**Background**

Our customers weld small steel frames in cells where one operator loads two tables. They want a floor-standing, six-axis arc welding arm with a hollow wrist, long enough to serve both tables. When it isn't welding, the arm takes a two-finger gripper and loads parts itself. It runs from our existing six-axis cabinet.

**Goals**

- Carry 6 kg on the tool flange, tool included, at a reach of 1,632 mm from the base's axis to the wrist centre.
- Grip parts of up to 5 kg, with their centre up to 50 mm off the flange's axis, and keep hold if the air supply fails.
- Reach 1.2 m behind the base without turning it, and turn the base at least 150° each way.
- Swing the full load at full reach through 90° within 1.2 s.
- Return to a taught point within ±0.1 mm.
- Pass a torch's bundle of lines, 40 mm across, through forearm and flange.

**Constraints**

- Volume: 1,500 arms a year.
- Works cost: 9,000 euros at most, with gripper and without cabinet.
- Mass: 150 kg at most, with gripper, for the customers' hoists.
- Floor: four M16 anchors on a 250 mm square.
- Tool flange: our standard hollow face, with a 64 mm pilot and eight M4 threads on a 56 mm circle, so that existing torches fit.
- Supply: 200 V three-phase servo outputs, brake and encoder lines from the cabinet, 24 V tool signals, and air at 6 bar.
- Environment: welding shop with spatter, dust and splashes; IP54; 5 to 45 °C.
- Duty: two shifts a day. Motors and leads must be replaceable on site.

# The design

**What 6 kg at 1.63 m asks of the joints**

I budget 17 kg for the upper arm, 15.5 for the elbow, 8 for the forearm and 6 for the wrist. These are estimates. Stretched level, they load the shoulder (J2) with (17×0.3 + 15.5×0.68 + 8×1.11 + 6×1.45 + 6×1.7) × 9.81 = about 425 N m. The elbow joint (J3) sees about 170 N m.

About the base's axis (J1) the inertia of links and load is near 65 kg m². With 490 N m, a 90° swing takes 2√(1.57×65/490) = 0.9 s.

**A one-sided arm without a parallel link**

A parallel link would put J3's drive on the turret. That takes 7.2 kg off the elbow and saves J2 42 N m. But the linkage goes flat when forearm and upper arm come into line, and at full reach the forearm is only 13° from that. So J3's motor and reducer sit on their own joint.

A yoke would have to straddle the 176 mm elbow barrel. I use a single upper arm instead, bowed outward to 196 mm from the centre plane, so that the elbow folds past it. The links are 600 mm, a 200 mm rise and 860 mm: 150 + 600 + √(200² + 860²) gives 1,633 mm.

**Drives for the three main joints**

Cycloidal reducers serve J1 to J3, since each also brings the joint's main bearings. J1 is hollow, with its 8 N m motor beside the axis. With the motor on the axis, the leads would trail round the 270 mm skirt: 0.7 m of moving loop for 300° of travel, in the spatter. A 24:116 spur pair and a centre gear make J1's ratio about 134.

J1 gives 490 N m, limited by its reducer. J2 gives 500 N m from the same motor. J3 gives 0.8 × 2 × 121 = 194 N m. At J1's top speed of 210°/s its motor turns at 4,700 rpm, so it is bought for a maximum speed of 5,000.

**A wrist with a 50 mm hole**

The motors for J5 and J6 could sit behind the elbow and drive through concentric tubes. Two tubes with 3 mm walls and 1 mm gaps would widen the J4 spindle by 16 mm, and each would be over half a metre long. I put both motors in the forearm, beside the passage. They cost J3 9.81 × (0.505 + 0.67) = 11.5 N m, and the cost aim favours their short shafts.

Spur pairs and hypoid sets turn the drive through a right angle. The two wrist pinions run between ring gears that face each other. Their axes are staggered by 5 mm, so each clears the other's ring by 5.1 mm, where the two addenda take 3.2.

J4 needs about 23 N m and has 45. J5 needs about 15 with a 5 kg part in the fingers and has 25. J6 needs 5 × 9.81 × 0.05 = 2.5 and has 15. Pinion bearings set the first two limits, the mitre gears the third.

Play in J6's last gear pair reaches the tool directly. That pair has ground flanks, and the wrist nose has a pilot 0.05 mm off centre, which is turned from hole to hole to close the mesh.

**Iron for base and upper arm, aluminium for the rest**

The base doesn't move, so it is cast iron. The upper arm is iron too: it costs J2 17 × 9.81 × 0.3 = 50 N m. The same section in aluminium would save about 30 but bend 1.6 times as far. Further out the answer changes. Five more kilograms in the forearm would use up J3's margin, so forearm and wrist are A356. So are the elbow, which J2 has to lift, and the turret: in iron, its casting of about 9 kg would weigh 15 more and take the arm past its 150 kg limit.

At 1,500 a year, sand castings with milled seats beat links milled from solid. The compact wrist head and the motor cover are gravity die-cast. The castings need 1.5° of draft, 2.5 mm of stock on milled faces, and cores that can be supported. Brackets and sheet covers are laser-cut. Shafts and hubs are turned, with ground seats.

J4, J5 and J6 share one motor pinion and one bearing cartridge, which triples those batches. Motors, reducers, hypoid and mitre gears, ground gears, bearings, seals and the gripper's cylinder unit are bought.

**Leads that twist but don't stretch**

I buy leads rated for 360° of twist a metre. J1 turns 170° each way, which asks for 170/360 = 0.47 m of free lead. A pipe therefore runs down to 60 mm above the floor. A grommet in its foot grips all 15 leads and hoses, and they rise straight up the axis, arch over at 500 mm and are tied to a stand on the turret. The free length is about 0.57 m or more.

The trunk then loops to the upper arm, runs under a sheet cover and loops on to the elbow. The wrist motors' leads pass between a fixed 52 mm conduit and the 68 mm spindle bore, then form a loose coil that takes up J4's turn.

The gripper's hoses and lead lie inside the conduit. J4 and J6 together twist them by 550°, which needs 1.53 m. A spiral of 6.5 turns supplies the extra length.

**Holding the part**

Two 22 mm pistons at 6 bar close the fingers with 200 N each. Rubber pads with a friction of 0.5 hold 200 N. At J1's top speed, with the part 1.9 m out, it pulls with 5 × √(9.8² + 25.5²) = 137 N. A hard stop there at J1's peak of 1,225 N m adds 1.9 × 1,225/65 = 35.8 m/s² and brings the pull to 225 N, more than the pads hold. J2 and J3 pull harder still when they swing the stretched arm over the base together, at 190 and 210°/s. With the part 1.14 m from J3 that makes 5 × (0.6 × 3.3² + 1.14 × 7²) = about 310 N, from which its weight takes at most 49. Check valves in the cylinder unit keep the air in.

**Building and servicing it**

Assembly runs from the floor up: base and J1 reducer, turret, upper arm with both reducers, elbow, J4's bearing and spindle, forearm, J4's drive. The wrist's gearbox and head are built on the bench and joined on the arm, and shims set their gear meshes. The leads are pulled in before the wrist goes on. Last they are tied, with J1 at mid-travel, and the covers follow.

The J5 drive is one unit in its own greased case. Its two locating pins have threads and are drawn through the motor cover's opening. To lift out J1's motor, the lead ties must be cut, and renewed at mid-travel.

**Check against the brief**

- Reach: met, 1,633 mm forward and 1,333 mm behind. The base turns 170° each way.
- 6 kg: met in calculation, with J2 at 425 of 500 N m and J3 at 170 of 194. The load test is still to be done. Both margins are thin: a wire feeder on the elbow's pad adds 9.81 × 0.77 = 7.6 N m a kilogram at J2, so it may weigh 9 kg at most.
- 5 kg grip: met in calculation for a part held at its centre, 137 N against 200 while J1 turns alone at steady speed. Missed in a hard stop, at 225 N, and when J2 and J3 swing together at top speed, at about 310: either can throw the part out. Missed for a part held 50 mm off its centre: its 2.5 N m can turn it on the small pads, which resist with about 0.5 × 400 × 0.006 = 1.2. All three call for pads shaped to the part, with lips that it can't slide past, which costs a pair for each kind of part. The buyer has to name the parts before their pads can be drawn. The gripper weighs about 1 kg, so a 5 kg part already fills the flange's 6 kg; what shaped pads add must come off fingers or adapter. Hard stops and full-speed swings with these pads, and holding without air, are to be tested.
- 90° swing: 0.9 s calculated, and about 1.0 with the motor's rotor; to be tested with settling time.
- ±0.1 mm: to be tested. The hexagonal coupling in J5's drive has play worth 0.03° at the joint, about 0.05 mm at the flange.
- 40 mm bundle: met, with 50 mm clear once the gripper's lines are out.
- Mass: not shown yet, 136 kg estimated with gripper against 150; the first arm has to be weighed.
- Floor, flange and supply interfaces: met, with four M16 holes on a 250 mm square, a 64 mm pilot, eight M4 threads on 56 mm, and a contact or union for every supply line.
- IP54 and 5 to 45 °C: to be tested. O-rings, foam gaskets, grommets and lip seals close the wiring spaces. The rubber sleeves on the trunk's open loops are to be tried under spatter.
- Replacement on site: met for the motors, though J5's and J6's come out only once the wrist is off. J2's and J3's take their brakes with them, so the arm must be propped first. Leads need new ties, and drawing out the wrist motors' leads with the conduit is to be tested.
- Two shifts a day: to be tested, once the lives of reducers, bearings and leads are worked out.
- 9,000 euros: not costed, which must be done before release. Castings, sheet covers and the shared wrist parts serve it.

Three weak spots stay open. J1's stop dog bears the drive's peak of 1,225/0.126 = 9.7 kN, but a runaway at full speed bends it and it must be replaced. A crash test has to show that the bent blade halts the arm. J2's stops bear the stalled drive and the arm's weight, about 16 kN, and are not sized for a runaway, which could break them and bring the arm down on someone. They must be made to halt the loaded arm from full speed; the energy and the buffers' travel have to be worked out, and may cost J2 some of its range. J3's stop is built alike and needs the same sum. Neither these stops nor the shaped pads are in the model that follows yet, and the arm can't be released before both are. With the gripper on, the controller's soft limits hold J5 to 140° each way instead of 190. No hard stop backs them; a safety-rated limit or a stop must keep the gripper off the forearm.

design.py (build123d, millimetres) builds the pieces and their assembly, and ends with product, the parts list, where each made piece names the folder of its shop programs. Its other words: bodies: what moves as one, the first standing still; joins: how the copies of a body hold; joints: a tree, each at 0 in the pose drawn; stops: copies that meet at the end of a range; couples: gears, screws, belts and cables; cables: drawn only; order: each copy with the way it comes from, and how far; show: about six seconds of the product at work; stands: false if it is held, hung or bolted down; mounted: what a wall, door or bench holds; yearly: how many are made in a year; spec: the ratings, loads, sizes and flows of such a product; drives: what moves each axis; tools: tool points with their payload; tolerances: datums, sizes and fits that matter, by piece. Part 1 of 6:

FILE: design.py
"""Six-axis, long-reach arc welding arm with a hollow wrist: 6 kg, 1632 mm, with a two-finger gripper.

Each link is drawn with the arm at zero: x forward, y to the robot's left, z up, the origin on the link's own joint.
Turned pieces, gears and bought units stand on their own z axis."""

import math
from dataclasses import dataclass, replace
from functools import cache

from build123d import *


# ---------------------------------------------------------------- axes
J2_X, J2_Z = 150, 450
UPPER_ARM, ELBOW_RISE, FOREARM, HAND = 600, 200, 860, 100
PASSAGE = 50
# J3 is counted here from the upper arm. Counted from the horizon, J2's travel adds to it, and the controller allows 447 degrees of the sum.
RANGE = {"J1": (-170, 170), "J2": (-90, 160), "J3": (-86, 194), "J4": (-190, 190), "J5": (-190, 190), "J6": (-360, 360)}
SPEED = {"J1": 210, "J2": 190, "J3": 210, "J4": 400, "J5": 400, "J6": 600}
POSE = {"J1": 54, "J2": -27, "J3": -16, "J4": 0, "J5": -103, "J6": -30}

# ---------------------------------------------------------------- shop standards
DRAFT, STOCK, LEAD, PLAY = 1.5, 2.5, 0.5, 0.04
PITCH = {3: 0.5, 4: 0.7, 5: 0.8, 6: 1.0, 8: 1.25, 10: 1.5, 16: 2.0}
CLEARANCE = {3: 3.4, 4: 4.5, 5: 5.5, 6: 6.6, 8: 9, 10: 11, 16: 18}
COUNTERBORE = {3: 6.5, 4: 8, 5: 10, 6: 11, 8: 14, 10: 17.5, 16: 32}
CAP_HEAD = {3: (5.5, 2.5), 4: (7, 3), 5: (8.5, 4), 6: (10, 5), 8: (13, 6), 10: (16, 8), 16: (24, 14)}  # ISO 4762: head, key
BUTTON_HEAD = {3: (5.7, 2), 4: (7.6, 2.5), 5: (9.5, 3), 6: (10.5, 4), 8: (14, 5), 10: (17.5, 6)}  # ISO 7380: head, key
SHIM = 0.5  # picked in steps of 0.02 to set a mesh, or to clamp a bearing's ring by 0.02
SEALING_WASHER = 1  # DIN 7603 A
# Every screw goes in with thread locker, which also seals the threads that are tapped through into oil. Those that clamp less than their diameter are bought with it on, as a patch.
BACKLASH, LAPPED = 0.03, 0.01  # of the module, off each gear's teeth: as hobbed, and in the pairs of J6 that the gear maker finishes together
GASKET, GASKET_ROOM, GASKET_WIDTH = 2, 1.4, 7  # closed-cell foam in a recess: its cover lands on metal
PIN_PRESS, PIN_PLAY = 0.012, 0.03  # a locating pin's ground shank, of tolerance m6, and its head
DOWEL_D, DOWEL_LENGTH = 5, 12  # one clocks each face of a reducer
# A pin that clocks a piece round a pilot or a round dowel has a diamond head, which lets its hole lie 2.5 times its play nearer or further off
DIAMOND_LAND, DIAMOND_ACROSS = 0.2, 0.72  # of the diameter
REDUCER_PIN = (DOWEL_D, DOWEL_LENGTH / 2, DOWEL_LENGTH / 2, 0.05)  # diameter, length of shank and of head, play
J4_PLATE_PIN, COVER_PIN, SMALL_PIN = (5, 8, 8), (4, 6, 5), (3, 5, 5)
WAYS = {"+X": Vector(1, 0, 0), "-X": Vector(-1, 0, 0), "+Y": Vector(0, 1, 0), "-Y": Vector(0, -1, 0), "+Z": Vector(0, 0, 1), "-Z": Vector(0, 0, -1)}


# ================================================================ kinds of feature
# An outline across an axis is given in the other two coordinates: (y, z) across X, (x, z) across Y, (x, y) across Z.
def spot(way, level, u, v):
    return {"X": Vector(level, u, v), "Y": Vector(u, level, v), "Z": Vector(u, v, level)}[way[-1]]


def spots(way, level, places):
    return tuple(spot(way, level, u, v) for u, v in places)


def polar(radius, angle, centre=(0, 0)):
    return centre[0] + radius * math.cos(math.radians(angle)), centre[1] + radius * math.sin(math.radians(angle))


def circle_of(diameter, angles, centre=(0, 0)):
    return [polar(diameter / 2, a, centre) for a in angles]


def evenly(count, first=0):
    return [first + 360 * k / count for k in range(count)]


def both_sides(half):
    """An outline that is symmetric about v = 0, from its upper half."""
    return [*half, *((u, -v, *r) for u, v, *r in reversed(half) if v)]


def rectangle(u0, u1, v0, v1, radius=0):
    return [(u0, v0, radius), (u1, v0, radius), (u1, v1, radius), (u0, v1, radius)]


def round_about(*circles):
    """An outline drawn tight round circles (centre, radius), counter-clockwise. A negative radius makes a waist."""
    pairs = zip(circles, circles[1:] + circles[:1])
    sides = [math.degrees(math.atan2(b[1] - a[1], b[0] - a[0]) - math.acos((r - s) / math.dist(a, b))) for (a, r), (b, s) in pairs]
    corners = []
    for (centre, radius), come, go in zip(circles, sides[-1:] + sides, sides):
        turned = (go - come) % math.copysign(360, radius)
        corners += [(*polar(radius / math.cos(math.radians(turned / 4)), come + turned * k / 4, centre), abs(radius)) for k in (1, 3)]
    return corners


def lean(depth):
    return abs(depth) * math.tan(math.radians(DRAFT))


def along(way, at, spin=0):
    """The place of a piece whose z axis points that way."""
    return Location(Plane(at, x_dir=WAYS["+Y" if way[1] == "X" else "+X"], z_dir=WAYS[way])) * Rot(0, 0, spin)


@dataclass(frozen=True)
class Holes:
    """Holes that open toward way. sink: diameter and height of a counterbore or spot face above the mouths."""

    way: str
    mouths: tuple
    d: float
    depth: float
    kind: str = "drilled"
    through: bool = False
    sink: tuple = ()
    fine: float = 0

    @property
    def pitch(self):
        return self.fine or PITCH[self.d]

    @property
    def drill(self):
        return self.d if self.kind == "drilled" else round((self.d - (0.2 if self.kind == "reamed" else self.pitch)) * 20) / 20

    @property
    def drilled_depth(self):
        return self.depth + (0 if self.through or self.kind == "drilled" else 1 if self.kind == "reamed" else 2 * self.pitch)

    def within(self, place):
        """The same holes in the coordinates of a piece that stands at place."""
        back = place.inverse()
        way = (back * Pos(WAYS[self.way])).position - back.position
        return replace(self, way=max(WAYS, key=lambda w: WAYS[w].dot(way)), mouths=tuple((back * Pos(m)).position for m in self.mouths))

    def threads(self):
        return [{"male": False, "d": self.d, "pitch": self.pitch, "from": list(m), "to": list(m - WAYS[self.way] * self.depth)} for m in self.mouths]

    def cutters(self):
        top = self.sink[1] if self.sink else 0
        corners = [(0, top), *([(self.sink[0] / 2, top), (self.sink[0] / 2, 0)] if self.sink else []), (self.d / 2, 0), (self.d / 2, -self.depth)]
        if self.through:
            corners.append((0, -self.depth))
        else:
            if self.kind != "drilled":
                corners += [(self.drill / 2, -self.depth), (self.drill / 2, -self.drilled_depth)]
            corners.append((0, -self.drilled_depth - self.drill / 2 / math.tan(math.radians(70))))
        cutter = revolved(corners)
        return [along(self.way, m) * cutter for m in self.mouths]


@dataclass(frozen=True)
class Bolts:
    """Screws across a joint, heads toward way. grip: from the joint up to the heads; wall: how thick the tapped piece is, if tapped through."""

    way: str
    joint: tuple
    d: int
    length: float
    grip: float
    sink: float = 0
    wall: float = 0
    head: str = "ISO4762"

    @property
    def heads(self):
        return tuple(p + WAYS[self.way] * self.grip for p in self.joint)

    @property
    def clear(self):
        return Holes(self.way, self.heads, CLEARANCE[self.d], self.grip, through=True, sink=(COUNTERBORE[self.d], self.sink) if self.sink else ())

    @property
    def tapped(self):
        return Holes(self.way, self.joint, self.d, self.wall or math.ceil(self.length - self.grip + 1.5 * PITCH[self.d]), "tapped", through=bool(self.wall))


def port(way, mouths, d, wall, length=10):
    """Low-head plugs on sealing washers, in holes that are tapped through a wall."""
    return Bolts(way, tuple(mouths), d, length, SEALING_WASHER, wall=wall, head="ISO7380")


@dataclass(frozen=True)
class Bore:
    """A round cut that opens toward way, from the level top down to floor. fit: an H7 seat, with a lead-in."""

    way: str
    centre: tuple
    d: float
    floor: float
    top: float
    fit: bool = False
    island: float = 0

    def cutters(self):
        r, deep = self.d / 2, abs(self.top - self.floor)
        mouth = [(r, deep - LEAD), (r + LEAD, deep)] if self.fit else [(r, deep)]
        return [along(self.way, spot(self.way, self.floor, *self.centre)) * revolved([(self.island / 2, 0), (r, 0), *mouth, (self.island / 2, deep)])]


@dataclass(frozen=True)
class Groove(Bore):
    """The groove of an O-ring (bore, cord) in a face."""

    o_ring: tuple = ()


@dataclass(frozen=True)
class Channel:
    """The groove of an O-ring that is laid round an opening of another shape. corners: the middle of its cord."""

    way: str
    corners: list
    top: float
    cord: float = 1.5
    width: float = 2

    @property
    def floor(self):
        return self.top - 0.75 * self.cord * sum(WAYS[self.way])

    def cutters(self):
        outer, inner = (prism(self.way, inset(self.corners, side * self.width / 2), self.floor, self.top) for side in (-1, 1))
        return [outer - inner]


@dataclass(frozen=True)
class Pocket:
    """A face or pocket that opens toward way, from the level top down to floor."""

    way: str
    corners: list
    floor: float
    top: float

    def cutters(self):
        return [prism(self.way, self.corners, self.floor, self.top)]


@dataclass(frozen=True)
class Teeth:
    """Involute spur teeth of 20 degrees from z0 to z1, with a gap on +x."""

    module: float
    count: int
    z0: float
    z1: float
    backlash: float = BACKLASH

    @property
    def tip(self):
        return self.module * (self.count + 2)

    def cutters(self):
        pitch_r, step = self.module * self.count / 2, 360 / self.count
        base, root, tip = pitch_r * math.cos(math.radians(20)), pitch_r - 1.25 * self.module, self.tip / 2 + 0.1
        start = max(base, root + 0.3 * self.module)
        radii = (start, (start + pitch_r) / 2 if start == base else pitch_r, tip)
        edges = []
        for k in range(self.count):
            up = [polar(r, k * step + half_gap(self.count, r / self.module, self.backlash)) for r in radii]
            down = [polar(r, (k + 1) * step - half_gap(self.count, r / self.module, self.backlash)) for r in radii]
            foot = half_gap(self.count, start / self.module, self.backlash) - math.degrees(0.15 * self.module / root)
            feet = [polar(root, a) for a in (k * step + foot, (k + 1) * step - foot, (k + 1) * step + foot)]
            edges += [Edge.make_line(feet[0], up[0]), Edge.make_three_point_arc(*up), Edge.make_line(up[2], down[2]), Edge.make_three_point_arc(*down[::-1]), Edge.make_line(down[0], feet[1]), Edge.make_line(*feet[1:])]
        gaps = Face(Wire.make_circle(tip + 0.1), [Wire(edges)])
        return [Solid.extrude(Pos(0, 0, self.z0) * gaps, (0, 0, self.z1 - self.z0))]


def half_gap(count, radius, backlash):
    """Half the angle of the gap between two teeth at a radius, which is counted in modules."""
    involute = lambda angle: math.tan(angle) - angle
    pressure = math.acos(min(count / 2 * math.cos(math.radians(20)) / radius, 1))
    return math.degrees((math.pi / 2 + backlash) / count - involute(math.radians(20)) + involute(pressure))


@dataclass(frozen=True)
class Keyway:
    """DIN 6885, on +x, out to the radius reach."""

    width: float
    reach: float
    z0: float
    z1: float

    def cutters(self):
        return [prism("Z", rectangle(0, self.reach, -self.width / 2, self.width / 2), self.z0, self.z1)]


@dataclass(frozen=True)
class Turned:
    """A round piece from z = start upward, as steps (diameter, up to z), or (diameter, up to z, diameter there) for a cone. Edges are chamfered by lead, but for those on the diameter sharp."""

    start: float
    outside: list
    inside: list = ()
    lead: float = LEAD
    sharp: float = 0

    @property
    def end(self):
        return self.outside[-1][1]

    def side(self, steps):
        corners, z = [], self.start
        for d, to, *cone in steps:
            corners += [c for c in ((d / 2, z), ((cone or [d])[0] / 2, to)) if c not in corners[-1:]]
            z = to
        return corners

    @property
    def corners(self):
        plain = self.side(self.outside) + self.side(self.inside or [(0, self.end)])[::-1]
        corners = []
        for before, here, after in zip(plain[-1:] + plain, plain, plain[1:] + plain[:1]):
            back, on = Vector(before) - Vector(here), Vector(after) - Vector(here)
            size = min(self.lead, 0.4 * back.length, 0.4 * on.length)
            if 2 * here[0] not in (0, self.sharp) and size >= 0.25 and on.normalized().cross(back.normalized()).Z > 0.99:
                corners += [tuple(Vector(here) + way.normalized() * size)[:2] for way in (back, on)]
            else:
                corners.append(here)
        return corners


def outline(corners):
    """A face in XY through corners (u, v) or (u, v, radius)."""
    points = [Vector(*c[:2]) for c in corners]
    turns = []
    for k, here in enumerate(points):
        back, on = (points[k - 1] - here).normalized(), (points[(k + 1) % len(points)] - here).normalized()
        radius, half = corners[k][2] if len(corners[k]) > 2 else 0, math.radians(back.get_angle(on)) / 2
        if radius:
            turns.append((here + back * (radius / math.tan(half)), here + (back + on).normalized() * (radius / math.sin(half) - radius), here + on * (radius / math.tan(half))))
        else:
            turns.append((here,))
    edges = []
    for turn, following in zip(turns, turns[1:] + turns[:1]):
        if len(turn) > 1:
            edges.append(Edge.make_three_point_arc(*turn))
        if (following[0] - turn[-1]).length > 1e-6:
            edges.append(Edge.make_line(turn[-1], following[0]))
    return Face(Wire(edges))


def plane_across(way, level):
    return {"X": Plane.YZ.offset(level), "Y": Plane.XZ.offset(-level), "Z": Plane.XY.offset(level)}[way[-1]]


def section(way, level, corners):
    return plane_across(way, level) * outline(corners)


def prism(way, corners, a, b):
    return Solid.extrude(section(way, a, corners), spot(way, b - a, 0, 0))


def revolved(corners, angle=360):
    """An outline (radius, z) turned about z."""
    return Solid.revolve(Plane.XZ * outline(corners), angle, Axis.Z)


def rod(way, centre, d, a, b):
    return along("+" + way[-1], spot(way, min(a, b), *centre)) * Solid.make_cylinder(d / 2, abs(b - a))


def inset(corners, by):
    """The outline moved inward; round corners keep their centres."""
    points = [Vector(*c[:2]) for c in corners]
    hand = math.copysign(1, sum(a.cross(b).Z for a, b in zip(points, points[1:] + points[:1])))
    moved = []
    for k, here in enumerate(points):
        come, go = (here - points[k - 1]).normalized(), (points[(k + 1) % len(points)] - here).normalized()
        inward = Vector(0, 0, hand).cross(come + go) * (by / (1 + come.dot(go)))
        radius = corners[k][2] if len(corners[k]) > 2 else 0
        moved.append((here.X + inward.X, here.Y + inward.Y, radius and max(radius - by * math.copysign(1, hand * come.cross(go).Z), 0.5)))
    return moved


def drafted(way, corners, parting, *ends, edge=0):
    """A pad that leans in from the level parting to one end or two, with its end edges rounded."""
    levels = sorted([parting, *ends])
    with BuildPart() as pad:
        loft([section(way, level, inset(corners, lean(level - parting))) for level in levels], ruled=True)
        if edge:
            height = lambda e: e.bounding_box().center().dot(spot(way, 1, 0, 0))
            fillet([e for e in pad.edges() if any(abs(height(e) - end) < 0.01 for end in ends)], edge)
    return pad.part.solid()


def flowing(rows, blend, step):
    """Rows at even steps along straight runs between the given ones, the bends eased over blend to each side."""

    def straight(at):
        a, b = next(((a, b) for a, b in zip(rows, rows[1:]) if at <= b[0]), rows[-2:])
        return [u + (v - u) * (at - a[0]) / (b[0] - a[0]) for u, v in zip(a, b)]

    count = round((rows[-1][0] - rows[0][0]) / step)
    stations = [rows[0][0] + (rows[-1][0] - rows[0][0]) * k / count for k in range(count + 1)]
    return [[sum(values) / 21 for values in zip(*(straight(at + blend * j / 10) for j in range(-10, 11)))] for at in stations]


def machine(*features):
    """Cuts the features from the piece that is being built."""
    add([cutter for feature in features for cutter in feature.cutters()], mode=Mode.SUBTRACT)


def turn(shape):
    """Adds a round piece to the piece that is being built."""
    revolve(Plane.XZ * outline(shape.corners), Axis.Z)


def fold(a, b, up, angle, leg, thickness, bend):
    """A bend of that inner radius that starts at the edge a to b of a sheet's inner face, toward up, and the flat leg after it."""
    a, b, up = Vector(a), Vector(b), Vector(up).normalized()
    across = Plane(a, x_dir=(b - a).normalized().cross(up), z_dir=(a - b).normalized())
    arc = lambda radius, turned: Vector(polar(radius, turned - 90, (0, bend)))
    on = Vector(polar(leg, angle))
    inner, outer = [arc(bend, angle * k / 2) for k in range(3)], [arc(bend + thickness, angle * k / 2) for k in range(3)]
    rim = [inner[2], *([inner[2] + on, outer[2] + on] if leg else []), outer[2]]
    edges = [Edge.make_three_point_arc(*inner), *map(Edge.make_line, rim, rim[1:]), Edge.make_three_point_arc(*outer[::-1]), Edge.make_line(outer[0], inner[0])]
    return Solid.extrude(across * Face(Wire(edges)), b - a)


def meshed(place, teeth, mate, mate_teeth):
    """The place of a gear, turned about its axis until its teeth stand in the gaps of its mate."""
    there, here = (mate.inverse() * place), (place.inverse() * mate).position
    same = math.copysign(1, (there * Pos(0, 0, 1)).position.Z - there.position.Z)
    phase = math.degrees(math.atan2(there.position.Y, there.position.X)) * mate_teeth / 360
    spin = math.degrees(math.atan2(here.Y, here.X)) - (0.5 - same * phase) * 360 / teeth
    return place * Rot(0, 0, spin % (360 / teeth))


# ================================================================ bought drives
@dataclass(frozen=True)
class Motor:
    """A brushless servo motor with brake, absolute encoder and a lip seal on its shaft. Its flange's face is z = 0, the shaft points to +z, the sockets to +x."""

    name: str
    torque: float
    grams: int
    square: int
    flat: int
    flange: int
    pilot: tuple
    bolt_circle: int
    screw: int
    body: int
    length: int
    cap: int
    bearing: tuple
    seal: tuple
    shaft: int
    shaft_end: float
    shoulder: int
    key: int
    end_screw: int
    o_ring: tuple
    plugs: tuple = ()

    def corners(self, centre):
        return circle_of(self.bolt_circle, evenly(4, 45), centre)

    @property
    def bearings(self):
        """Where the front and the rear bearing begin."""
        return -3 - self.bearing[2], -round(0.68 * self.body) - self.bearing[2]

    @property
    def cap_screws(self):
        """The four screws of the encoder's cap, under their heads."""
        return spots("Z", -self.body - 0.06 * self.square, circle_of(self.cap + 3, evenly(4, 63)))

    def socket_at(self, k):
        """The foot of the power socket (0) or the encoder's (1)."""
        return Vector(self.cap / 2, 0, (14 if self.plugs else 10) - self.length) if k else Vector(self.square / 2, 0, -round(0.83 * self.body))

    def socket(self, k):
        """A threaded round socket, or on the small motors a flat one with its plug."""
        x, _, z = self.socket_at(k)
        if self.plugs:
            return along("+X", (x, 0, z)) * revolved([(0, -3), (self.plugs[k] / 2 + 3, -3), (self.plugs[k] / 2 + 3, 2), (self.plugs[k] / 2, 2), (self.plugs[k] / 2, 9), (0, 9)])
        return prism("X", rectangle(-6, 6, z - 8, z + 8, 1.5), x - 2, x + 9)

    def socket_threads(self, k):
        return [{"male": True, "d": d, "pitch": 1, "from": list(self.socket_at(k) + (2, 0, 0)), "to": list(self.socket_at(k) + (9, 0, 0))} for d in self.plugs[k : k + 1]]

    @property
    def end_thread(self):
        return Holes("+Z", (Vector(0, 0, self.shaft_end),), self.end_screw, 3 * self.end_screw, "tapped")


LARGE_MOTOR = Motor("AC servo motor 200 V 2.5 kW 8 N m, maximum speed 5000 rpm, brake 90 V, absolute encoder, shaft oil seal, IP65", 8, 9600, 130, 54, 23, (110, 4), 145, 8, 175, 211, 88, (25, 52, 15), (25, 37, 5), 19, 40, 6, 6, 6, (114, 2.5), (23, 16))
J3_MOTOR = Motor("AC servo motor 200 V 750 W 2 N m, brake 90 V, absolute encoder, shaft oil seal, IP65", 2, 3400, 90, 34, 10, (80, 3), 100, 6, 148, 180, 80, (17, 40, 12), (17, 25, 4), 14, 30, 5, 5, 5, (83, 2), (23, 16))
J4_MOTOR = Motor("AC servo motor 200 V 400 W 1 N m, brake 24 V, absolute encoder, shaft oil seal, IP65", 1, 1200, 60, 24, 8, (50, 2.5), 70, 5, 90, 112, 54, (12, 28, 8), (12, 19, 3), 9, 24.5, 5, 3, 4, (53, 1.5))
WRIST_MOTOR = replace(J4_MOTOR, name="AC servo motor 200 V 350 W 0.65 N m, brake 24 V, absolute encoder, shaft oil seal, IP65", torque=0.65, grams=1000, body=82, length=104)


@dataclass(frozen=True)
class Reducer:
    """A two-stage cycloidal reducer with two cranks. The carrier's face is z = 0, and the crank gears lie beyond its far end."""

    name: str
    grams: int
    outside: int
    flange: tuple
    waist: int
    pilot: int
    case: tuple
    carrier: int
    journal: int
    race: int
    length: int
    hole: int
    posts: tuple
    crank_radius: int
    eccentric: tuple
    gear: Teeth
    pins: int
    pin: tuple

    @property
    def discs(self):
        """Where each disc begins, and their width."""
        width = round(0.14 * self.length)
        return self.length / 2 - width - 0.25, self.length / 2 + 0.25, width

    @property
    def disc_room(self):
        return self.discs[0] - 0.5, self.discs[1] + self.discs[2] + 0.5

    @property
    def bearing_width(self):
        return self.disc_room[0] - self.case[0] - 4.5

    @property
    def o_ring(self):
        return self.pilot + 2, 2


J1_REDUCER = Reducer("hollow cycloidal reducer, size 50C, 490 N m", 14600, 222, (8, 53), 222, 186, (8, 61), 176, 158, 178, 62, 56, (40, 72, 48), 60, (28, 1.3), Teeth(1.5, 32, 62.5, 73), 40, (84, 2.5))
J2_REDUCER = Reducer("cycloidal reducer, size UA25, 500 N m", 6300, 165, (16, 34), 137, 134, (5, 55), 112, 112, 128, 55, 33, (24, 50, 42), 36, (24, 1), Teeth(1, 55, 56.5, 66), 40, (60, 2))
J3_REDUCER = Reducer("cycloidal reducer, size 25N, 245 N m", 3800, 136, (16, 32), 112, 110, (5, 49), 92, 92, 105, 49, 25, (19, 42, 42), 30, (20, 0.7), Teeth(1, 43, 50.5, 58), 48, (49.5, 1.5))

# Bearings and lip seals: bore, outside, width.
CENTRE_BEARING, PINION_BEARING, SHAFT_BEARING, CROSS_BEARING, IDLER_BEARING, IDLER_END_BEARING = (60, 78, 10), (10, 26, 8), (10, 19, 5), (12, 28, 8), (12, 16, 10), (8, 16, 5)
J4_BEARING, J5_BEARING, J6_BEARING = (90, 115, 13), (70, 86, 8), (60, 76, 8)
PIPE_SEAL, J4_FRONT_SEAL, J4_REAR_SEAL, LID_SEAL, SHAFT_SEAL, J5_SEAL, J6_FRONT_SEAL, J6_REAR_SEAL = (52, 68, 8), (95, 110, 5), (72, 86, 7), (12, 19, 3), (10, 16, 4), (75, 83, 4), (64, 73, 4), (55, 63, 5)

# ================================================================ base
FOOT_HALF, FOOT_THICK, FOOT_CORNER, FOOT_BLEND, ANCHOR_HALF = 141.5, 16, 8, 4, 125
FLOOR_TOP, FLOOR_PLATE_D, FLOOR_PLATE_Z, FLOOR_PLATE_THICK = 14, 145, 6, 2  # the plate shuts the core's hole
BASE_TOP, BASE_REAR, BASE_WALL, CONE_X, CONE_FOOT_R, CONE_TOP_R = 212, -98, 12, 30, 128, 105
PANEL_THICK, PANEL_HALF, PANEL_Z = 4, 92, (26, 206)
PANEL_X = BASE_REAR - PANEL_THICK
WINDOW = rectangle(-78, 78, 42, 180, 12)
MAIN_PLUG_AT, ROUND_PLUG_AT, BATTERY_AT, AIR_AT = (-55, 125), (10, 152), (36, 78), [(-17, 92), (-17, 62)]
CELL_D, CELL_LENGTH, CELL_PITCH = 26.2, 50, 27  # IEC LR14
RATING_PLATE_AT, RATING_PLATE = (-12, 29), (64, 26, 0.5)
STOP_RADIUS, STOP_D, STOP_LENGTH = 127, 20, 38
POST_HEIGHT, POST_BUFFER_D, RIB_HALF, RIB_FRONT = 12, 28, 22, 146.5
POST_SEAT, POST_SINK = 40, 7  # the seat takes the blow; the screw only keeps the post in, and its head is sunk out of the dog's way
FLOOR_BOLTS = Bolts("-Z", spots("Z", FLOOR_PLATE_Z, circle_of(134, evenly(6))), 4, 8, FLOOR_PLATE_THICK, wall=FLOOR_TOP - FLOOR_PLATE_Z, head="ISO7380")
ANCHORS = Bolts("+Z", spots("Z", 0, [(x, y) for x in (-ANCHOR_HALF, ANCHOR_HALF) for y in (-ANCHOR_HALF, ANCHOR_HALF)]), 16, 40, FOOT_THICK - 1.5, sink=3)  # M16 on a square of 250
PANEL_BOLTS = Bolts("-X", spots("X", BASE_REAR, [(y, z) for y in (-84, 84) for z in (PANEL_Z[0] + 8, PANEL_Z[1] - 8)]), 6, 12, PANEL_THICK)
MAIN_PLUG_BOLTS = Bolts("-X", spots("X", PANEL_X, [(MAIN_PLUG_AT[0] + y, MAIN_PLUG_AT[1] + z) for y in (-16, 16) for z in (-51.5, 51.5)]), 4, 8, 4, wall=PANEL_THICK)  # Han 16B, 32 x 103
BATTERY_BOLTS = Bolts("-X", spots("X", PANEL_X, [(BATTERY_AT[0] + y, BATTERY_AT[1] + z) for y in (-35, 35) for z in (-30, 30)]), 4, 10, 6, wall=PANEL_THICK)
BATTERY_LID_BOLTS = Bolts("-X", spots("X", PANEL_X - 6, [(BATTERY_AT[0] + y, BATTERY_AT[1]) for y in (-35, 35)]), 4, 10, 5, wall=6, head="ISO7380")
PANEL_THREADS = [Holes("-X", spots("X", PANEL_X, [ROUND_PLUG_AT]), 20, PANEL_THICK, "tapped", True, fine=1), Holes("-X", spots("X", PANEL_X, AIR_AT), 10, PANEL_THICK, "tapped", True, fine=1)]
PANEL_EARTH = Bolts("+X", spots("X", BASE_REAR, [(-18, 128)]), 4, 6, 2, wall=PANEL_THICK)
BASE_STOP_BOLT = Bolts("+Z", spots("Z", BASE_TOP - POST_SEAT, [(STOP_RADIUS, 0)]), 6, 55, POST_SEAT + POST_HEIGHT - POST_SINK, sink=POST_SINK)
J1_DRAIN_AT, J1_DRAIN_Z, GREASE_D = polar(56, 145), 196, 6  # grease that goes in over the reducer leaves under it, through its carrier
J1_DRAIN_PLUG = port("+Y", [Vector(J1_DRAIN_AT[0], 104, J1_DRAIN_Z)], 8, 0)

# ================================================================ J1 and turret
J1_FACE = BASE_TOP + J1_REDUCER.flange[1]
SKIRT_R, SKIRT_Z, SKIRT_TOP, DECK = 135, 278, 331, 345
J1_MOTOR_AT = (0, 105)
BLOCK_Y, BLOCK_TOP, J2_MOTOR_Y, J2_CARRIER_Y = (-42, 28), 531, -14, -42
BLOCK = [(40, 300), (152, 283, 12), (229, 388, 20), (229, BLOCK_TOP, 24), (71, BLOCK_TOP, 24), (71, 436, 20), (42, 412, 20)]
J2_BUFFER_R, J2_BUFFER_ANGLES = 104, (212.5, 257.5)
BUFFER_D, BUFFER_HEIGHT = 30, 24  # rubber over a steel stop sleeve, which is let into the casting and takes the blow
BUFFER_SEAT, STOP_FOOT_D = STOP_LENGTH - BUFFER_HEIGHT, 28  # the sleeve's foot, under the rubber, spreads the blow in the aluminium
GEAR_CEILING = 316
PIPE_BORE, PIPE_FOOT, SOCKET_D, SOCKET_DEPTH = 46, 60, 50, 10  # the extension, in a socket of the pipe, holds the grommet near the base's floor
PIPE = Turned(0, [(75.5, 5), (55.9, 8), (53.7, 10.4), (55.9, 13), (PIPE_SEAL[0], 138)], [(SOCKET_D, SOCKET_DEPTH), (PIPE_BORE, 138)])  # centred by the lands beside its O-ring, the flange has room
PIPE_EXTENSION = Turned(PIPE_FOOT - BASE_TOP, [(SOCKET_D + 2, -2), (SOCKET_D + 0.08, SOCKET_DEPTH)], [(PIPE_BORE, SOCKET_DEPTH)])  # pressed home on the socket's floor
PIPE_O_RING, PIPE_GROMMET = (53.5, 1.5), Turned(-2, [(52, 0), (PIPE_BORE + 0.4, 12)])
CENTRE_SMALL, CENTRE_LARGE, J1_PINION_TEETH = Teeth(1.5, 48, 275, 286), Teeth(1.5, 116, 300, 312), Teeth(1.5, 24, 32, 46)
CENTRE_GEAR_Z = BASE_TOP + J1_REDUCER.length - CENTRE_BEARING[2]
CENTRE_SMALL, CENTRE_LARGE = (replace(t, z0=t.z0 - CENTRE_GEAR_Z, z1=t.z1 - CENTRE_GEAR_Z) for t in (CENTRE_SMALL, CENTRE_LARGE))
CENTRE_WHEEL = Turned(CENTRE_LARGE.z0, [(CENTRE_LARGE.tip, CENTRE_LARGE.z1)], [(64, CENTRE_LARGE.z1)], sharp=CENTRE_LARGE.tip)  # a piece of its own, so that the hob runs out of the small teeth
CENTRE_GEAR = Turned(0, [(60, 10), (65, CENTRE_SMALL.z0), (CENTRE_SMALL.tip, CENTRE_SMALL.z1), (68, CENTRE_LARGE.z0), (CENTRE_WHEEL.inside[0][0] + 0.06, 51), (60, 61)], [(54, 61)])
CENTRE_FLOAT = 0.1  # the shim over the upper bearing is picked to leave this much
J1_PINION = Turned(6, [(31, J1_PINION_TEETH.z0), (J1_PINION_TEETH.tip, J1_PINION_TEETH.z1)], [(LARGE_MOTOR.shaft, J1_PINION_TEETH.z1)])
J1_PINION_KEYWAY = Keyway(6, 12.3, J1_PINION.start, J1_PINION.end)
PIPE_BOLTS = Bolts("-Z", spots("Z", BASE_TOP + 5, circle_of(65, evenly(4, 45))), 4, 12, 5)
J1_CARRIER_BOLTS = Bolts("+Z", spots("Z", BASE_TOP, circle_of(112, [side + a for side in (90, 270) for a in (-36, -12, 12, 36)])), 10, 70, 51, sink=11)
J1_CASE_BOLTS = Bolts("+Z", spots("Z", J1_FACE, circle_of(205, (45, 135, 165, 195, 225, 255, 285, 315))), 8, 55, 40, sink=46)
J1_MOTOR_BOLTS = Bolts("+Z", spots("Z", DECK, LARGE_MOTOR.corners(J1_MOTOR_AT)), 8, 40, LARGE_MOTOR.flange)
J2_MOTOR_BOLTS = Bolts("+Y", spots("Y", J2_MOTOR_Y, LARGE_MOTOR.corners((J2_X, J2_Z))), 8, 40, LARGE_MOTOR.flange)
J2_CARRIER_BOLTS = Bolts("+Y", spots("Y", J2_CARRIER_Y, circle_of(80, [side + a for side in (90, 270) for a in range(-60, 61, 30)], (J2_X, J2_Z))), 10, 25, 12, sink=12)
# J1's stop: a steel dog under the turret meets the rubber of the base's post 0.7 degrees past the range. Its blade bears the drive's peak, 9.7 kN, at 600 MPa.
# A runaway at full speed, 460 J, bends the blade by 33 degrees over the post's rim, 36 below its root, at 23 kN and 260 N m on the post, which the post and both castings bear; the dog is then renewed
DOG_X, DOG_HALF, DOG_FOOT, BLADE_HALF, BLADE_ROOT, BLADE_TIP = (-135, -113), 42, 12, 6.5, 6.5, BASE_TOP + 3
TURRET_STOP_BOLT = Bolts("-Z", spots("Z", SKIRT_Z, both_sides([(sum(DOG_X) / 2, 32)])), 10, 30, DOG_FOOT)
DOG_DOWELS, DOG_DOWEL = spots("Z", SKIRT_Z, both_sides([(sum(DOG_X) / 2, 18)])), (8, DOG_FOOT, DOG_FOOT)  # both take the blow, so both have round heads, with the play of a diamond pin
J2_INLET_PLUG = port("-X", [Vector(73, -30, J2_Z)], 8, 0)  # the grease passes from here through the reducer to the plugs in the arm's hub
J2_BUFFER_BOLTS = Bolts("-Y", spots("Y", BLOCK_Y[0] + 1 + BUFFER_SEAT, circle_of(2 * J2_BUFFER_R, J2_BUFFER_ANGLES, (J2_X, J2_Z))), 10, 50, STOP_LENGTH, head="ISO7380")
EYEBOLT_HOLES = [Holes("+Z", spots("Z", BLOCK_TOP + 2, [(160, -27), (192, -27)]), 10, 20, "tapped"), Holes("+Z", (Vector(-STOP_RADIUS, 0, SKIRT_TOP - 2),), 10, 20, "tapped")]  # for DIN 580 M10 eyebolts, which go in for lifting only
SKIRT_PAD_X, SKIRT_PAD_Y, SKIRT_PAD_Z = (-52, 52), 137, 288
J1_GREASE_PLUG = port("+Y", [Vector(0, 143, 304)], 8, 17)
J1_OUTLET_PLUG = port("+Z", [Vector(-12, -70, GEAR_CEILING + 13)], 8, 13)
BRACKET_THICK, BRACKET_BEND = 3, 6  # of the cable stand, the elbow's guard and its bracket
STAND_Y, STAND_X, STAND_TIE_AT = 33, (-88, -34), (-61, -72)
MOTOR_TIE_X, MOTOR_TIE_Z, MOTOR_TIE_SPAN, TRUNK_TIE_Z = 63, 450, 22, 415  # the J1 motor's leads are tied behind the axis, the J2 motor's before it, and the trunk under the former
STAND_ARM_X, STAND_ARM_HALF = MOTOR_TIE_X + MOTOR_TIE_SPAN / 2 + 6, 12  # the arm for the front tie lies between the J1 motor and the turret's block
STAND_BOLTS = Bolts("+Z", spots("Z", DECK, [(-80, -14), (-80, 14)]), 6, 12, BRACKET_THICK)

# ================================================================ upper arm
# z, then half widths of the inner and outer faces, then their y
ARM_ROWS = [(0, 82, 68, -73.5, -135), (22, 82, 68, -73.5, -135), (80, 82, 61, -73.5, -157), (104, 77, 57, -73.5, -166), (186, 58, 43, -117, -196), (210, 55, 42, -126, -196), (465, 55, 42, -126, -196), (515, 62, 43, -109.5, -196), (532, 65, 44, -109.5, -196), (580, 68, 55, -109.5, -163), (UPPER_ARM, 68, 55, -109.5, -163)]
ARM_WALL, ARM_HOLES, ARM_HOLE_D = 7, (162, 300, 440), 44
ARM_NOTCH = [(-154, 44, 2), (-116, 52, 3), (-116, 66, 3), (-154, 72, 2)]  # a wedge in each flank, as (y, z)
J2_CASE_Y, J3_CASE_Y, J2_HUB_Y, J3_HUB_Y = J2_CARRIER_Y - J2_REDUCER.flange[1], -112, -132, -160
J2_LUG, J3_LUG = (92, 120, 22, -50), (80, 102, 27, -90)  # inner and outer radius, half angle, y of its face
J2_INPUT_TEETH, J3_INPUT_TEETH = Teeth(1, 17, 82, 95), Teeth(1, 17, 75, 85)
J2_GEAR = Turned(6, [(30, 50), (14.2, J2_INPUT_TEETH.z0), (J2_INPUT_TEETH.tip, J2_INPUT_TEETH.z1)], [(19, 41), (25.4, 44), (6.6, J2_INPUT_TEETH.z1)], sharp=6.6)
J3_GEAR = Turned(5, [(23, 40), (14.2, J3_INPUT_TEETH.z0), (J3_INPUT_TEETH.tip, J3_INPUT_TEETH.z1)], [(14, 31), (19, 34), (5.5, J3_INPUT_TEETH.z1)], sharp=5.5)
J2_GEAR_KEYWAY, J3_GEAR_KEYWAY = Keyway(6, 12.3, J2_GEAR.start, 42), Keyway(5, 9.3, J3_GEAR.start, 32)
J2_CASE_BOLTS = Bolts("+Y", spots("Y", J2_CASE_Y, circle_of(150, evenly(16, 11.25))), 6, 30, 18)
J3_CASE_BOLTS = Bolts("+Y", spots("Y", J3_CASE_Y, circle_of(124, evenly(12, 15), (0, UPPER_ARM))), 5, 25, 16)
J2_GREASE_PLUGS = port("-Y", spots("Y", J2_HUB_Y + 2, [(-40, 0), (40, 0)]), 8, 11)
J3_GREASE_PLUG = port("-Y", spots("Y", J3_HUB_Y + 2, [(0, UPPER_ARM)]), 8, 10)
SPACER_Y, SPACER_LENGTH, CLAMP_THICK, COVER_THICK, COVER_HALF, COVER_Z = -194, 18, 2, 1.5, 37, (192, 522)
CLAMP_Y = SPACER_Y - SPACER_LENGTH
COVER_Y = CLAMP_Y - CLAMP_THICK
CLAMP_BEND, CLAMP_RADIUS, CLAMP_BEND_Z, CLAMP_LEG, CLAMP_SKEW = 14, 3, 184, 66, 15
COVER_BOLTS = Bolts("-Y", spots("Y", SPACER_Y, [(x, z) for z in (206, 510) for x in (-26, 26)]), 6, 30, SPACER_LENGTH + CLAMP_THICK + COVER_THICK, wall=10)
TIE_SPAN, TIE_WIDTH, TIE_THICK, TIE_DEPTH, COVER_TIES = 44, 4.8, 1.2, 17, (240, 280, 470)

# ================================================================ elbow and J4
J3_CARRIER_Y, J3_MOTOR_Y = J3_CASE_Y + J3_REDUCER.flange[1], -54
J4_AXIS = (0, ELBOW_RISE)
BARREL_FLATS, BARREL_REAR, BARREL_KNEE, BARREL_FRONT, NOSE_FLATS, RETAINER_FRONT = 176, 76, 139, 173, 143, 183
SHELF_Z, SPUR_BOX_Z, SPUR_BOX_Y = (51, 77), (63, 104), (-72, 68)
ELBOW_WALL = [(-56, 72, 10), (-56, -56, 30), (52, -56, 30), (122, 14, 12), (122, 96, 8), (58, 96, 8), (48, 72, 6)]
J4_PLATE_Z = SPUR_BOX_Z[0] - 10
J4_MOTOR_AT, J4_PINION_AT = (86, -7), (122, 20)
J4_PLATE = [(53, -41, 5), (160, -41, 20), (176, -10, 30), (176, 65, 27), (53, 65, 8)]
J3_BUFFER_AT = polar(90, 36)
J3_SIDE_BOSS, J3_SIDE_BOSS_R, J3_SIDE_BOSS_Y = [polar(88, angle) for angle in (13, 18)], 10, -83  # beside the buffer; the arm's lug passes over it
GUARD_Y, GUARD_X, GUARD_Z = (-44, 80), (58, 121), (-64, 2)
TOOL_SOCKET_AT, AIR_OUTLETS_AT = (88, 22), [(100, -20), (100, -43)]  # the arm's tool lead and hoses end in the guard's side
BRACKET_Y, BRACKET_TOP = -81, 77
SLEEVE_D, LOWER_SLEEVE_D = 30, 38
SLEEVE_TIE_AT, SLEEVE_SLANT, BRACKET_TAB = (141, -156), 70, 84  # the sleeve comes to its tie from outboard, and so passes the upper arm at every angle of J3
NOTCH_ANGLE, NOTCH_HALF, NOTCH_FLOOR, NOTCH_GROMMET_R = 225, 17, 89, (78, 87)
SIGHT_GLASS_AT, SIGHT_GLASS_Y = (122, ELBOW_RISE + 24), 89
BARREL_PAD_X, BARREL_PAD_Y = 92, 94

# The spur stages of J4, J5 and J6 share one pinion, and their hypoid pinions one cartridge. z counts from the wheel's outer face.
PINION_TEETH, J4_WHEEL_TEETH, WRIST_WHEEL_TEETH = Teeth(1, 20, 15, 25), Teeth(1, 70, 0, 8), Teeth(1, 30, 0, 8)
WHEEL_FROM_MOTOR, WHEEL_HUB = 16, 13
MOTOR_PINION = Turned(5, [(17, PINION_TEETH.z0), (PINION_TEETH.tip, PINION_TEETH.z1)], [(9, PINION_TEETH.z1)], 0.3)
J4_WHEEL = Turned(0, [(J4_WHEEL_TEETH.tip, J4_WHEEL_TEETH.z1), (17, WHEEL_HUB)], [(10, WHEEL_HUB)], 0.3, J4_WHEEL_TEETH.tip)
WRIST_WHEEL = Turned(0, [(WRIST_WHEEL_TEETH.tip, WRIST_WHEEL_TEETH.z1), (17, WHEEL_HUB - 1.5), (12.5, WHEEL_HUB)], [(10, WHEEL_HUB)], 0.3, WRIST_WHEEL_TEETH.tip)  # its shoulder bears on the inner ring alone
PINION_KEYWAY, WHEEL_KEYWAY = Keyway(3, 5.9, MOTOR_PINION.start, MOTOR_PINION.end), Keyway(3, 6.4, 0, WHEEL_HUB)
CARTRIDGE_D, CARTRIDGE_FLANGE, CARTRIDGE_END = 30, 17, 65
BETWEEN_BEARINGS = (WHEEL_HUB + PINION_BEARING[2], CARTRIDGE_END - PINION_BEARING[2])
CARTRIDGE = Turned(WHEEL_HUB, [(42, CARTRIDGE_FLANGE - SHIM), (CARTRIDGE_D - 0.02, CARTRIDGE_END)], [(PINION_BEARING[1], BETWEEN_BEARINGS[0]), (23, BETWEEN_BEARINGS[1]), (PINION_BEARING[1], CARTRIDGE_END)])
PINION_SPACER = Turned(BETWEEN_BEARINGS[0], [(13.5, BETWEEN_BEARINGS[1])], [(10.2, BETWEEN_BEARINGS[1])], 0.3)  # its length sets the bearings' preload
CARTRIDGE_BOLTS = Bolts("-Z", spots("Z", CARTRIDGE_FLANGE, circle_of(36, evenly(4, 45))), 3, 10, 4)
WHEEL_WASHER = Turned(0, [(15, 3)], [(CLEARANCE[4], 3)], 0)  # it spans the wheel's bore, and carries the preload and the teeth's thrust
WHEEL_BOLT = Bolts("-Z", (Vector(0, 0, 0.5),), 4, 12, WHEEL_WASHER.end + 0.5, head="ISO7380")
KEY_SEAT = Pocket("+X", rectangle(-1.5, 1.5, 2, 12, 1.5), 3.2, 5)
HYPOID_TEETH = {"J4": (2, 40, 2.7), "J5": (1, 44, 1.5), "J6": (5, 40, 1.7)}  # of pinion and ring, and the ring's mean module
J4_HYPOID, J5_HYPOID, J6_HYPOID = (ring // pinion for pinion, ring, _ in HYPOID_TEETH.values())
J4_PINION_HEAD, WRIST_PINION_HEAD = (8, 72, 87), (5.5, 82, 100)  # pitch radius, from, to; the tips of J4's teeth end short of the forearm bolts' heads
HYPOID_PLAY = 0.1  # between a pinion's pitch face and its ring's, for the shims to take up
J4_WHEEL_Z = J4_PLATE_Z + WHEEL_FROM_MOTOR
J4_CEILING = J4_WHEEL_Z + CARTRIDGE_FLANGE

# Pieces on the J4 axis: their z is the x of the elbow and the forearm.
FOREARM_ROOT, J4_BEARING_X, RING_WEB_X, SEAL_PLATE_X = 184, 162, (136, 142), 92
SPINDLE_BORE, SPINDLE_PILOT, SPINDLE_CIRCLE = 68, 72, 81.5

SPINDLE = Turned(SEAL_PLATE_X + 8, [(J4_REAR_SEAL[0], RING_WEB_X[1]), (J4_BEARING[0], J4_BEARING_X + J4_BEARING[2]), (J4_FRONT_SEAL[0], FOREARM_ROOT), (SPINDLE_PILOT - PLAY, FOREARM_ROOT + 5)], [(SPINDLE_BORE, FOREARM_ROOT + 5)])
J4_RETAINER = Turned(BARREL_FRONT, [(NOSE_FLATS, RETAINER_FRONT, 136)], [(J4_BEARING[1], J4_BEARING_X + J4_BEARING[2] + SHIM), (107, RETAINER_FRONT - 5), (J4_FRONT_SEAL[1], RETAINER_FRONT)])
SEAL_PLATE = Turned(SEAL_PLATE_X - 4, [(148, SEAL_PLATE_X), (127.8, 94.5), (125, 97.2), (127.8, 104)], [(80, 97), (J4_REAR_SEAL[1], 104)], 0.3)
REAR_COVER_X = BARREL_REAR - 6
BULKHEAD_X, BULKHEAD_Y, BULKHEAD_HOLE, BULKHEAD_CORE = (439, 446), -39, 64, 61  # the forearm's wall between the tool passage and the motors' wiring
BULKHEAD_LEAD = 1  # the lead-in of the bush's seat is cast, since no chamfer mill reaches it
CONDUIT_D = PIPE_SEAL[0]
CONDUIT = Turned(REAR_COVER_X - 2.5, [(CONDUIT_D, BULKHEAD_X[1] + 2)], [(PASSAGE, BULKHEAD_X[1] + 2)], 0.3)
# The conduit lies on the J4 axis at both ends: behind in its flange, piloted in the dowelled rear cover, and in front in a lined bush, whose seat is bored with the forearm's pilot.
# The flange is glued on last, so that the bush holds the tube in line while the glue sets
CONDUIT_PILOT, REAR_DOWELS = 58, spots("X", BARREL_REAR, circle_of(163, (90, 270), J4_AXIS))
CONDUIT_FLANGE = Turned(CONDUIT.start, [(84, REAR_COVER_X), (CONDUIT_PILOT - PLAY, 82)], [(CONDUIT_D + 0.1, 82)])
# The bush is of aluminium, like the wall, so that its press fit holds hot and cold. Its liner is a PTFE guide strip, coiled into a groove of ISO 10766 section, with 0.3 of play for the drawn tube
LINER_BORE, LINER_WALL, LINER_WIDTH, LINER_PROUD, LINER_LAND, LINER_GAP = CONDUIT_D + 0.3, 1.55, 4, 0.35, 2.5, 2
LINER_X = (BULKHEAD_X[1] - LINER_LAND - LINER_WIDTH, BULKHEAD_X[1] - LINER_LAND)
CONDUIT_LINER = Turned(LINER_X[0] + 0.1, [(LINER_BORE + 2 * LINER_WALL, LINER_X[1] - 0.1)], [(LINER_BORE, LINER_X[1] - 0.1)], 0.25)
BUSH_BORE = LINER_BORE + 2 * LINER_PROUD
CONDUIT_BUSH = Turned(BULKHEAD_X[0] - 10, [(74, BULKHEAD_X[0]), (BULKHEAD_HOLE + 0.08, BULKHEAD_X[1])], [(PIPE_SEAL[1], BULKHEAD_X[0] - 10 + PIPE_SEAL[2]), (BUSH_BORE, LINER_X[0]), (CONDUIT_LINER.outside[0][0], LINER_X[1]), (BUSH_BORE, BULKHEAD_X[1])])
J3_CARRIER_BOLTS = Bolts("+Y", spots("Y", J3_CARRIER_Y, circle_of(61, [side + a for side in (90, 270) for a in range(-60, 61, 30)])), 8, 25, 13, sink=10)
J3_MOTOR_BOLTS = Bolts("+Y", spots("Y", J3_MOTOR_Y, J3_MOTOR.corners((0, 0))), 6, 20, J3_MOTOR.flange)
J4_MOTOR_BOLTS = Bolts("-Z", spots("Z", J4_PLATE_Z, J4_MOTOR.corners(J4_MOTOR_AT)), 5, 16, J4_MOTOR.flange, wall=10)
J4_PLATE_BOLTS = Bolts("-Z", spots("Z", SPUR_BOX_Z[0], [(62, 36), (90, 56), (150, 56), (168, 20), (152, -16), (128, -31)]), 5, 20, 10)
J4_PLATE_DOWELS = spots("Z", SPUR_BOX_Z[0], [(70, 52), (142, -28)])
J4_RETAINER_BOLTS = Bolts("+X", spots("X", BARREL_FRONT, circle_of(126, evenly(8), J4_AXIS)), 4, 14, 5.5, sink=5)
SEAL_PLATE_BOLTS = Bolts("-X", spots("X", SEAL_PLATE_X, circle_of(139, evenly(6), J4_AXIS)), 4, 12, 4)
REAR_COVER_BOLTS = Bolts("-X", spots("X", BARREL_REAR, circle_of(170, evenly(8, 22.5), J4_AXIS)), 4, 14, 6, head="ISO7380")
CONDUIT_BOLTS = Bolts("-X", spots("X", REAR_COVER_X, circle_of(70, evenly(4, 45), J4_AXIS)), 4, 8, 2.5, wall=6, head="ISO7380")
FOREARM_BOLTS = Bolts("-X", spots("X", FOREARM_ROOT, circle_of(SPINDLE_CIRCLE, evenly(8, 22.5))), 5, 60, FOREARM_ROOT - RING_WEB_X[0])
SPINDLE_DOWEL_AT, SPINDLE_DOWEL, SPINDLE_DOWEL_OUT = (SPINDLE_CIRCLE / 2 + 0.5, 0), (4, 50), 4  # it stands out of both faces, and clocks ring gear and forearm; the bolts carry the torque
GUARD_BOLTS = Bolts("+Y", spots("Y", GUARD_Y[1], [(66, 76), (90, 76)]), 5, 12, BRACKET_THICK)
BRACKET_BOLTS = Bolts("-Y", spots("Y", BRACKET_Y, [(110, 40), (110, 66)]), 6, 12, BRACKET_THICK)
J3_BUFFER_BOLT = Bolts("-Y", spots("Y", J3_CARRIER_Y + 2.5 + BUFFER_SEAT, [J3_BUFFER_AT]), 10, 50, STOP_LENGTH, wall=12, head="ISO7380")
SIGHT_GLASS_HOLE = Holes("+Y", spots("Y", SIGHT_GLASS_Y, [SIGHT_GLASS_AT]), 20, 28, "tapped", True, (34, 5), 1.5)
J3_INLET_PLUG = port("-X", [Vector(-54, -67, 0)], 8, 0)
FEEDER_PAD, FEEDER_Z = (82, 136, 30), ELBOW_RISE + 94  # from x to x, half its width; its face
FEEDER_HOLES = Holes("+Z", spots("Z", FEEDER_Z, [(x, y) for x in (90, 128) for y in (-22, 22)]), 6, 12, "tapped")
J4_FILL_PLUG = port("+Z", [Vector(120, 0, FEEDER_Z - 6)], 8, 19)
J4_DRAIN_PLUG = port("-Z", [Vector(140, 40, J4_PLATE_Z)], 8, 10)

# ================================================================ forearm
# x, then for the left and the right side: y of the side, half its height, y where the flat top ends
FOREARM_ROWS = [(FOREARM_ROOT - 3, 56, 13, 24, -56, 15, -24), (345, 52, 19, 23, -56, 15, -24), (405, 50, 21, 22, -104, 33, -96), (445, 49, 22, 22, -118, 34, -103), (725, 41, 30, 20, -118, 34, -103)]
FOREARM_HALF, FOREARM_WALL, MOUTH_X, FOREARM_END, WRIST_JOINT = 50, 5, 630, 722, 732
RIB_Y, WEB_Y, BAY_Y, BAY_X, SEAM_Y, SIDE_Y, BEAM_Y = -11, -28, (-34, -110), BULKHEAD_X[1] + 4, -90, -116, -118
MOTOR_COVER_X, SIDE_COVER_X, SIDE_COVER_HALF, SIDE_COVER_THICK = (407, 555), (581, 720), 35, 2.5
SIDE_WINDOW = rectangle(600, 701, -22, 22, 10)
STRIP_THICK, STRIP_ROOM, STRIP_WIDTH = 1.5, 1, 3.5  # the foam in the seam round the motor cover
BEAM = both_sides([(WEB_Y, 18, 6.5), (RIB_Y, 35), (RIB_Y, FOREARM_HALF), (-103, FOREARM_HALF, 10), (BEAM_Y, 34, 8)])
# The two wrist pinions run between ring gears that face each other. Their axes are staggered by 5, and each stands that far off the other's ring, where the two addenda take 3.2
J5_PINION_AT, J6_PINION_AT = (-87, -22), (-92, 21)
WRIST_CENTRES = PINION_TEETH.module * (PINION_TEETH.count + WRIST_WHEEL_TEETH.count) / 2
J5_MOTOR_X, J5_MOTOR_AT, J6_MOTOR_AT = 557, polar(WRIST_CENTRES, 55, J5_PINION_AT), polar(WRIST_CENTRES, -16, J6_PINION_AT)
CASE_PAD_Y, CASE_FOOT_Y, CASE_FOOT_X, CASE_FRONT, LID_FRONT = -35, -42, 518, 586, 597
CASE_FLANK = [(-103.3, -8.5, 9), (-107.5, -13.7, 12), (-107.5, -43, 21)]  # case and lid pass the lug of the outer wrist bolt
GEAR_CASE = [(CASE_PAD_Y, -43), (CASE_PAD_Y, 43), (CASE_FOOT_Y, 43), (CASE_FOOT_Y, 29, 8.5), (CASE_FLANK[0][0], 29, 6), *CASE_FLANK]
CASE_LID = [(-52, -43, 5), (-52, 20, 5), (CASE_FLANK[0][0], 20, 8), *CASE_FLANK]
DRIVE_SHAFT_X, WRIST_WHEEL_X = J5_MOTOR_X + WHEEL_FROM_MOTOR, FOREARM_END + WHEEL_FROM_MOTOR
DRIVE_SHAFT = Turned(0.5, [(10, 18), (LID_SEAL[0], 27), (13, 137), (10, 170.5)], lead=0.3)
DRIVE_HEX, DRIVE_HEX_DEPTH = 6, 9
MOTOR_COVER_BOLTS = Bolts("-Y", spots("Y", SEAM_Y, [(x, z) for x in (415, 548) for z in (-42, 42)]), 4, 14, 5, sink=20)
SIDE_COVER_BOLTS = Bolts("-Y", spots("Y", SIDE_Y, [(x, z) for x in (590, 711) for z in (-28, 28)]), 5, 8, SIDE_COVER_THICK, wall=10)
J5_MOTOR_BOLTS = Bolts("-X", spots("X", J5_MOTOR_X, WRIST_MOTOR.corners(J5_MOTOR_AT)), 5, 16, WRIST_MOTOR.flange)
J6_MOTOR_BOLTS = Bolts("-X", spots("X", FOREARM_END, WRIST_MOTOR.corners(J6_MOTOR_AT)), 5, 16, WRIST_MOTOR.flange, wall=10)
CASE_BOLTS = Bolts("-Y", spots("Y", CASE_PAD_Y, both_sides([(525, 36.5)])), 5, 16, CASE_PAD_Y - CASE_FOOT_Y)  # as far in from the foot's edge as lets their heads pass the J5 motor
FOOT_DOWELS, CASE_PAD_END = [(533, -37), (533, 37)], 540  # they line the drive shaft up with the wrist's pinion
PULL_DOWEL, PULL_THREAD = (6, 16), 4  # ISO 8735: drawn by its thread through the motor cover's opening, to free the J5 drive
PULL_PIN = (PULL_DOWEL[0], 7, 7)  # the second is a diamond pin, drawn likewise; its shank sits in the case's foot
FOOT_PRESS = 0.02  # the foot's two holes are reamed P7, which keeps both pins in when the aluminium is warm
SIDE_PLUG_AT = (564, 0)
NIPPLE_AT, NIPPLE_Y = (SIDE_PLUG_AT[0] + 1.5, 0), -100  # the gear case is greased through the hole of the forearm's plug
SIDE_PLUG = Bolts("-Y", spots("Y", SIDE_Y, [SIDE_PLUG_AT]), 6, 6, 0, wall=7)
LID_PLUG = port("+X", [spot("X", LID_FRONT, *J5_MOTOR_AT)], 5, LID_FRONT - CASE_FRONT, 8)  # lets the old grease out, behind the side cover
CLIP_X, CLIP_Y, CLIP_D, CLIP_EAR, CLIP_LOOP = (378, 398), -28, 15, 15, 9  # the clips that hold the wrist motors' leads to the forearm's floor
CLIP_BOLTS = Bolts("-Z", spots("Z", FOREARM_WALL - FOREARM_HALF, [(x, CLIP_Y - CLIP_EAR) for x in CLIP_X]), 5, 12, FOREARM_WALL, wall=6, head="ISO7380")
LID_BOLTS = Bolts("+X", spots("X", CASE_FRONT, [(-58, -36), (-58, 14), (-96.5, 12)]), 4, 20, LID_FRONT - CASE_FRONT)
LID_DOWELS = spots("X", CASE_FRONT, [(-58, -24), (-87, 16)])
WRIST_BOLTS = Bolts("+X", spots("X", FOREARM_END, [(y, z) for y in (-17, -28) for z in (-42, 42)]), 6, 35, 23)
# The fifth bolt clamps the outer wall, between the two spur gears, and brings the preload into the face's kern. It is reached behind the side cover
OUTER_BOLT_AT, OUTER_LUG_Y, OUTER_LUG_HALF = (-109.5, -3), -104.3, 6.5
OUTER_WRIST_BOLT = Bolts("-X", spots("X", WRIST_JOINT, [OUTER_BOLT_AT]), 6, 45, WRIST_JOINT - SIDE_WINDOW[1][0])
WRIST_DOWELS = [(-26, -29), (-26, 29)]
J6_PLATE_BOLTS = Bolts("-X", spots("X", WRIST_JOINT, [(-51.5, 43.5), (-58, -41), (-34, -5)]), 4, 14, 5.5, sink=4.5)  # their counterbores lie outside the land of the J6 motor's O-ring

# ================================================================ wrist: x counts from its centre
WRIST = Pos(FOREARM, 0, 0)
GEARBOX_REAR, GEARBOX_PARTING, GEARBOX_INNER, GEARBOX_OUTER, WRIST_COVER_Y = WRIST_JOINT - FOREARM, -101, -67.5, -112, -118
WRIST_COVER = both_sides([(-59, 15, 10), (-31, 48, 10), (24, 48, 12), (53, 21, 12)])
J5_RETAINER = both_sides([(-56, 17, 10), (-32, 50, 10), (26, 50, 12), (54, 22, 12)])
WRIST_SCREWS = both_sides([(-43, 25), (-27, 42), (21, 43.5), (46, 19)])
HEAD_Y, HEAD_LEG_Y, HEAD_HALF, HEAD_X, HEAD_PLATE_X = (-60, 52), -25.5, 50, (26, 45), 55
J5_BEARING_Y, RETAINER_Y, IDLER_Y = -66, -60.5, -43
HEAD_PLATE = rectangle(HEAD_Y[0] + 0.5, HEAD_Y[1], -HEAD_HALF, HEAD_HALF, 8)
# Pieces on the J5 axis: their z is -y.
CROSS_BEARING_Z = (66, 80)
HUB_END = CROSS_BEARING_Z[1] + CROSS_BEARING[2]
J5_RING_Z, J6_RING_Z = -J5_PINION_AT[0] - WRIST_PINION_HEAD[0] - HYPOID_PLAY, -J6_PINION_AT[0] + WRIST_PINION_HEAD[0] + HYPOID_PLAY  # their pitch faces
J6_RING_END = J6_RING_Z + 7
J5_HUB = Turned(58, [(56 - PLAY, -HEAD_Y[0]), (J5_SEAL[0], -J5_BEARING_Y), (J5_BEARING[0], 75.5), (34, HUB_END)], [(CROSS_BEARING[1], CROSS_BEARING_Z[0] + CROSS_BEARING[2]), (24.5, CROSS_BEARING_Z[1]), (CROSS_BEARING[1], HUB_END)])
MITRE_MODULE, MITRE_TEETH, MITRE_BACK, MITRE_BORE, MITRE_PRESS = 1.25, 20, 21, 9, 0.02
